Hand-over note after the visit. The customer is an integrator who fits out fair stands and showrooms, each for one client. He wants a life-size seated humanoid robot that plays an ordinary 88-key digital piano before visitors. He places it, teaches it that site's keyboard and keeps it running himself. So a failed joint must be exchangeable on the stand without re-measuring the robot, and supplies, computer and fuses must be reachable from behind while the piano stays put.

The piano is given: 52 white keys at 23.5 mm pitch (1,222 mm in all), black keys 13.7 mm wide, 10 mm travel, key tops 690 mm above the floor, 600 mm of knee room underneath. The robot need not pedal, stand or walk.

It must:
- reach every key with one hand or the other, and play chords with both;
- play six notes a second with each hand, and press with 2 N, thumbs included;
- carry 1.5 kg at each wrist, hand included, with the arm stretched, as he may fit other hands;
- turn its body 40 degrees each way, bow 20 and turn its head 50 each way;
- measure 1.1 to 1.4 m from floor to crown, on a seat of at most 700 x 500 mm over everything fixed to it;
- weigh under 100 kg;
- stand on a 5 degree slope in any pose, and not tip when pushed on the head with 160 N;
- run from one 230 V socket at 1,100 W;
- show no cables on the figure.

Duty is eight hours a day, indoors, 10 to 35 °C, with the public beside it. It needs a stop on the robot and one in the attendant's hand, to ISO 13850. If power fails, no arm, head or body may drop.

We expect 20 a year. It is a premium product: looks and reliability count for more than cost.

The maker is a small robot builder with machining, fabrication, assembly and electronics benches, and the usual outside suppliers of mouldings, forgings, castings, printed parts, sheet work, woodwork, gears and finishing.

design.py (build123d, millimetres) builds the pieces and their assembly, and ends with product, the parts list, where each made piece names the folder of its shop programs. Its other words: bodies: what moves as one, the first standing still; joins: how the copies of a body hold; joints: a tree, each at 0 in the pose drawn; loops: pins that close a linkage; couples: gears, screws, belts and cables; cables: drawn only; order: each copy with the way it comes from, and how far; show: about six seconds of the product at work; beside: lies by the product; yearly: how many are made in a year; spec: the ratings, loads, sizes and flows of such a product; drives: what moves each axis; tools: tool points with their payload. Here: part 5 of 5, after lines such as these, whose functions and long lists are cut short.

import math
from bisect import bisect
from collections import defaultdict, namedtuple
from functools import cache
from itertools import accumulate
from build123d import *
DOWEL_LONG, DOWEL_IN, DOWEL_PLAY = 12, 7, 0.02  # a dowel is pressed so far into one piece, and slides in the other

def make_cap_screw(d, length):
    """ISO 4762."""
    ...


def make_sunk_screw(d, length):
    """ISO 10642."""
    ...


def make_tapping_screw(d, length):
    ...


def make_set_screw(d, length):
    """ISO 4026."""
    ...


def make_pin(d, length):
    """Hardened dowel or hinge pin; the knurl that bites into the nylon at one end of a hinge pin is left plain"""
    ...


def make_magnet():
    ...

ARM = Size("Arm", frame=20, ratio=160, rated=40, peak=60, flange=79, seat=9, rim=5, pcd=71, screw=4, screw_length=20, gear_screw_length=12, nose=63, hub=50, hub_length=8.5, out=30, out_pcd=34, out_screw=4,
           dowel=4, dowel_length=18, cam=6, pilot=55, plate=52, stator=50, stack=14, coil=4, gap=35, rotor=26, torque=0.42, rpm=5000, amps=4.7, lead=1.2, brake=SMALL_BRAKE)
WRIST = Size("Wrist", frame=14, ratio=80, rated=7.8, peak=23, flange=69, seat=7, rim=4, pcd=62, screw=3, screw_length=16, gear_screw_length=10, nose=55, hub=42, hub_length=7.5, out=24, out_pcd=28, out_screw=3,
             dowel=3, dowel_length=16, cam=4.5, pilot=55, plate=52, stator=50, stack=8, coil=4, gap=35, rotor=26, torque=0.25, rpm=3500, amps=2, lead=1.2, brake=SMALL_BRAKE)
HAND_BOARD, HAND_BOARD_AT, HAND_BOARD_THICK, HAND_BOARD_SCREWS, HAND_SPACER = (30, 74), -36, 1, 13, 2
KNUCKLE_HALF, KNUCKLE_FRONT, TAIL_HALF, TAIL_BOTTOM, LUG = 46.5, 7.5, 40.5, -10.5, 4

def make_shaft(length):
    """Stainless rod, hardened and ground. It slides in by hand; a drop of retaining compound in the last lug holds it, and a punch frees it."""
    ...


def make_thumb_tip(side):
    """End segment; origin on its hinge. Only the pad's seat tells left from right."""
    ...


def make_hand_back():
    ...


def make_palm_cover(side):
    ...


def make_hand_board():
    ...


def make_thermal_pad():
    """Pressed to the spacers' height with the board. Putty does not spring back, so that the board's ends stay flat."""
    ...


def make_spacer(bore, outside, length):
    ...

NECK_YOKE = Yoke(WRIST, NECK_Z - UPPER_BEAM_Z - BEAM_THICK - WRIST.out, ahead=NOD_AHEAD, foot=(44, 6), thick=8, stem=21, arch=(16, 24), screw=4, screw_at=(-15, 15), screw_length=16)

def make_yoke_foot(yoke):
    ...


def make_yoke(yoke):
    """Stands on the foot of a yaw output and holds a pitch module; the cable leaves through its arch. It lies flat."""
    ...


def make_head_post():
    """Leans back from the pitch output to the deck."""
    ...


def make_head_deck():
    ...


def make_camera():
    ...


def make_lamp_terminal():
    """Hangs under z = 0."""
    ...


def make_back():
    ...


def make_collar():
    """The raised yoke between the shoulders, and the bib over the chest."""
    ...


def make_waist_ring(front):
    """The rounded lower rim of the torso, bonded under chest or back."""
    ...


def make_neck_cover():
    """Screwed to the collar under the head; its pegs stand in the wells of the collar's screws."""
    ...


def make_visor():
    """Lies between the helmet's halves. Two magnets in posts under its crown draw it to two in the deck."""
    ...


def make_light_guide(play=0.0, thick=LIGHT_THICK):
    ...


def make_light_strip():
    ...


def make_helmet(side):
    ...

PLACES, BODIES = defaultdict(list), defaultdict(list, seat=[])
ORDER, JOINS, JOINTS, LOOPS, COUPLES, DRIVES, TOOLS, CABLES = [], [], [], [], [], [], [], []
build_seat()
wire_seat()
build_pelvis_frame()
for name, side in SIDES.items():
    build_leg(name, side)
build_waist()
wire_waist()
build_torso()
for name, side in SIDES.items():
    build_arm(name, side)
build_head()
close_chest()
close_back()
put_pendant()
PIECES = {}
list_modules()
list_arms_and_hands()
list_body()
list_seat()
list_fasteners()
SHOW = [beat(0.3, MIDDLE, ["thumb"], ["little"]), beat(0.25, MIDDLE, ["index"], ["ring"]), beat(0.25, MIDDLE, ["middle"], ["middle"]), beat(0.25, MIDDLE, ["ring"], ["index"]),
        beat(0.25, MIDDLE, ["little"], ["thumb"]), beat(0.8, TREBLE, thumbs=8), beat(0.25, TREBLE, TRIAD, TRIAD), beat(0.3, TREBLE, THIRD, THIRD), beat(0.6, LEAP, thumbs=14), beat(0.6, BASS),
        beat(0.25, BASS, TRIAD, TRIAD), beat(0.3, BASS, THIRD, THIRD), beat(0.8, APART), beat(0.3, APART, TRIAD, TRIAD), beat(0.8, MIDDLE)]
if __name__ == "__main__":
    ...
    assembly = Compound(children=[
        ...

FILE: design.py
        *[at * make_shaft(2 * TAIL_HALF) for at in PLACES["Tail shaft"]],  # Tail shaft
        *[at * make_spacer(2.2, 4, HAND_SPACER) for at in PLACES["Hand spacer"]],  # Hand spacer
        *[at * make_thermal_pad() for at in PLACES["Thermal pad"]],  # Thermal pad
        *[at * make_hand_board() for at in PLACES["Hand board"]],  # Hand board
        *[at * make_hand_back() for at in PLACES["Hand back"]],  # Hand back
        *[at * make_palm_cover(-1) for at in PLACES["Right palm cover"]],  # Right palm cover
        *[at * make_thumb_tip(1) for at in PLACES["Left thumb tip"]],  # Left thumb tip
        *[at * make_palm_cover(1) for at in PLACES["Left palm cover"]],  # Left palm cover
        *[at * make_yoke_foot(NECK_YOKE) for at in PLACES["Neck yoke foot"]],  # Neck yoke foot
        *[at * make_yoke(NECK_YOKE) for at in PLACES["Neck yoke"]],  # Neck yoke
        *[at * make_collar() for at in PLACES["Collar"]],  # Collar
        *[at * make_neck_cover() for at in PLACES["Neck cover"]],  # Neck cover
        *[at * make_head_post() for at in PLACES["Head post"]],  # Head post
        *[at * make_head_deck() for at in PLACES["Head deck"]],  # Head deck
        *[at * make_magnet() for at in PLACES["Magnet"]],  # Magnet
        *[at * make_camera() for at in PLACES["Camera"]],  # Camera
        *[at * make_lamp_terminal() for at in PLACES["Lamp terminal"]],  # Lamp terminal
        *[at * make_helmet(-1) for at in PLACES["Right helmet"]],  # Right helmet
        *[at * make_light_guide() for at in PLACES["Light guide"]],  # Light guide
        *[at * make_light_strip() for at in PLACES["Light strip"]],  # Light strip
        *[at * make_helmet(1) for at in PLACES["Left helmet"]],  # Left helmet
        *[at * make_visor() for at in PLACES["Visor"]],  # Visor
        *[at * make_back() for at in PLACES["Back"]],  # Back
        *[at * make_waist_ring(False) for at in PLACES["Waist rim back"]],  # Waist rim back
        *[at * make_cap_screw(1.6, 8) for at in PLACES["Cap screw M1.6x8"]],  # Cap screw M1.6x8
        *[at * make_cap_screw(2, 5) for at in PLACES["Cap screw M2x5"]],  # Cap screw M2x5
        *[at * make_cap_screw(2, 6) for at in PLACES["Cap screw M2x6"]],  # Cap screw M2x6
        *[at * make_cap_screw(2, 16) for at in PLACES["Cap screw M2x16"]],  # Cap screw M2x16
        *[at * make_cap_screw(2.5, 8) for at in PLACES["Cap screw M2.5x8"]],  # Cap screw M2.5x8
        *[at * make_cap_screw(2.5, 16) for at in PLACES["Cap screw M2.5x16"]],  # Cap screw M2.5x16
        *[at * make_cap_screw(3, 10) for at in PLACES["Cap screw M3x10"]],  # Cap screw M3x10
        *[at * make_cap_screw(3, 12) for at in PLACES["Cap screw M3x12"]],  # Cap screw M3x12
        *[at * make_cap_screw(3, 14) for at in PLACES["Cap screw M3x14"]],  # Cap screw M3x14
        *[at * make_cap_screw(3, 16) for at in PLACES["Cap screw M3x16"]],  # Cap screw M3x16
        *[at * make_cap_screw(4, 8) for at in PLACES["Cap screw M4x8"]],  # Cap screw M4x8
        *[at * make_cap_screw(4, 10) for at in PLACES["Cap screw M4x10"]],  # Cap screw M4x10
        *[at * make_cap_screw(4, 12) for at in PLACES["Cap screw M4x12"]],  # Cap screw M4x12
        *[at * make_cap_screw(4, 16) for at in PLACES["Cap screw M4x16"]],  # Cap screw M4x16
        *[at * make_cap_screw(4, 20) for at in PLACES["Cap screw M4x20"]],  # Cap screw M4x20
        *[at * make_cap_screw(5, 16) for at in PLACES["Cap screw M5x16"]],  # Cap screw M5x16
        *[at * make_cap_screw(5, 20) for at in PLACES["Cap screw M5x20"]],  # Cap screw M5x20
        *[at * make_cap_screw(5, 25) for at in PLACES["Cap screw M5x25"]],  # Cap screw M5x25
        *[at * make_cap_screw(8, 35) for at in PLACES["Cap screw M8x35"]],  # Cap screw M8x35
        *[at * make_cap_screw(8, 60) for at in PLACES["Cap screw M8x60"]],  # Cap screw M8x60
        *[at * make_pin(3, DOWEL_LONG) for at in PLACES["Dowel 3x12"]],  # Dowel 3x12
        *[at * make_pin(3, WRIST.dowel_length) for at in PLACES["Dowel 3x16"]],  # Dowel 3x16
        *[at * make_pin(4, DOWEL_LONG) for at in PLACES["Dowel 4x12"]],  # Dowel 4x12
        *[at * make_pin(4, ARM.dowel_length) for at in PLACES["Dowel 4x18"]],  # Dowel 4x18
        *[at * make_pin(2, 10) for at in PLACES["Pin 2x10"]],  # Pin 2x10
        *[at * make_pin(2, 16) for at in PLACES["Pin 2x16"]],  # Pin 2x16
        *[at * make_set_screw(3, 5) for at in PLACES["Set screw M3x5"]],  # Set screw M3x5
        *[at * make_sunk_screw(2, 10) for at in PLACES["Sunk screw M2x10"]],  # Sunk screw M2x10
        *[at * make_sunk_screw(3, 10) for at in PLACES["Sunk screw M3x10"]],  # Sunk screw M3x10
        *[at * make_sunk_screw(3, 12) for at in PLACES["Sunk screw M3x12"]],  # Sunk screw M3x12
        *[at * make_sunk_screw(4, 16) for at in PLACES["Sunk screw M4x16"]],  # Sunk screw M4x16
        *[at * make_sunk_screw(5, 16) for at in PLACES["Sunk screw M5x16"]],  # Sunk screw M5x16
        *[at * make_sunk_screw(6, 20) for at in PLACES["Sunk screw M6x20"]],  # Sunk screw M6x20
        *[at * make_sunk_screw(6, 25) for at in PLACES["Sunk screw M6x25"]],  # Sunk screw M6x25
        *[at * make_tapping_screw(2.2, 9.5) for at in PLACES["Tapping screw 2.2x9.5"]],  # Tapping screw 2.2x9.5
        *[at * make_tapping_screw(2.9, 9.5) for at in PLACES["Tapping screw 2.9x9.5"]],  # Tapping screw 2.9x9.5
        *[at * make_tapping_screw(2.9, 13) for at in PLACES["Tapping screw 2.9x13"]],  # Tapping screw 2.9x13
        *[at * make_tapping_screw(4.2, 19) for at in PLACES["Tapping screw 4.2x19"]],  # Tapping screw 4.2x19
    ])

product = {
    "name": "Piano-playing humanoid robot",
    "yearly": 20,
    "pieces": PIECES,
    "bodies": dict(BODIES),
    "joins": JOINS,
    "joints": JOINTS,
    "loops": LOOPS,
    "couples": COUPLES,
    "drives": DRIVES,
    "tools": TOOLS,
    # Mains 230 V 5 A: inlet with switch and fuse, to both supplies; one earth lead ends in a lug under its own screw in the tray, another on the fascia's stud.
    # 48 V 21 A: drive supply, 25 A breaker, two contactors in series, inrush limiter, braking resistor, trunk (2 x 4 mm2, XT60), power board.
    #   The power board has a fuse for each branch: 15 A for the waist and for each arm, 5 A for the neck. A shoulder's motor takes 4.7 A at rated torque and 7 A at its peak, a waist's 7 and 9.7 A.
    #   The computer keeps each branch within its fuse, and the sum within 18 A, so that the socket gives no more than 1,100 W.
    #   Each branch is one cable (2 x 1.5 mm2 on an XT30 plug, and a CAN pair on a latching GH plug) from drive board to drive board, and is tied to the grip before each joint.
    #   The plugs pass the cable tubes one after the other; trunk, control and network cable are drawn in by their bare seat ends.
    #   PTFE cores lie loose in a braid, which lets them twist and keeps them off the flared edges. Cores, braid and plugs are drawn as one round cable
    #   The neck's branch ends at the lamp terminal, so that the lamps show when the drives are live; each arm's branch ends at its hand board.
    # 12 V 5 A: computer supply; safety relay and contactor coils; through the control cable, with the relay's instant output, to power board and computer.
    #   The computer's lead carries these and the four CAN pairs. The camera hangs on its USB 3 port; pieces and commands come by the network socket, Wi-Fi or Bluetooth MIDI.
    # Each of the 18 drive boards makes its own 12 V, 5 V and 3.3 V, drives its motor (six leads in the housing's channel, on one latching plug) and its brake
    #   (two leads on a plug, pulsed to 24 V by a switch with a gate driver), and reads both magnet rings with two sensors on its underside.
    # Each hand board takes its branch on a latching six-pole plug, and makes 3.3 V for itself and twice 12 V 5 A, each for two fingers (1.6 A stalled) and one drive of the thumb (0.8 A).
    #   Each drive has two twisted pairs on one 2 A plug (12 V and ground, RS-485).
    # The stop buttons of pendant and fascia lie in series in both channels of the safety relay. Its instant output has the drives brake to a stand; after 0.5 s both contactors
    #   drop, and the brakes close on standing motors (stop category 1). The pendant's reset button starts anew, if both mirror contacts show the contactors open.
    "cables": CABLES,
    "order": ORDER,
    "show": SHOW,
    "beside": ["Pendant-1"],
    "spec": {"grams": 79000, "volts": 230, "watts": 1100},
}
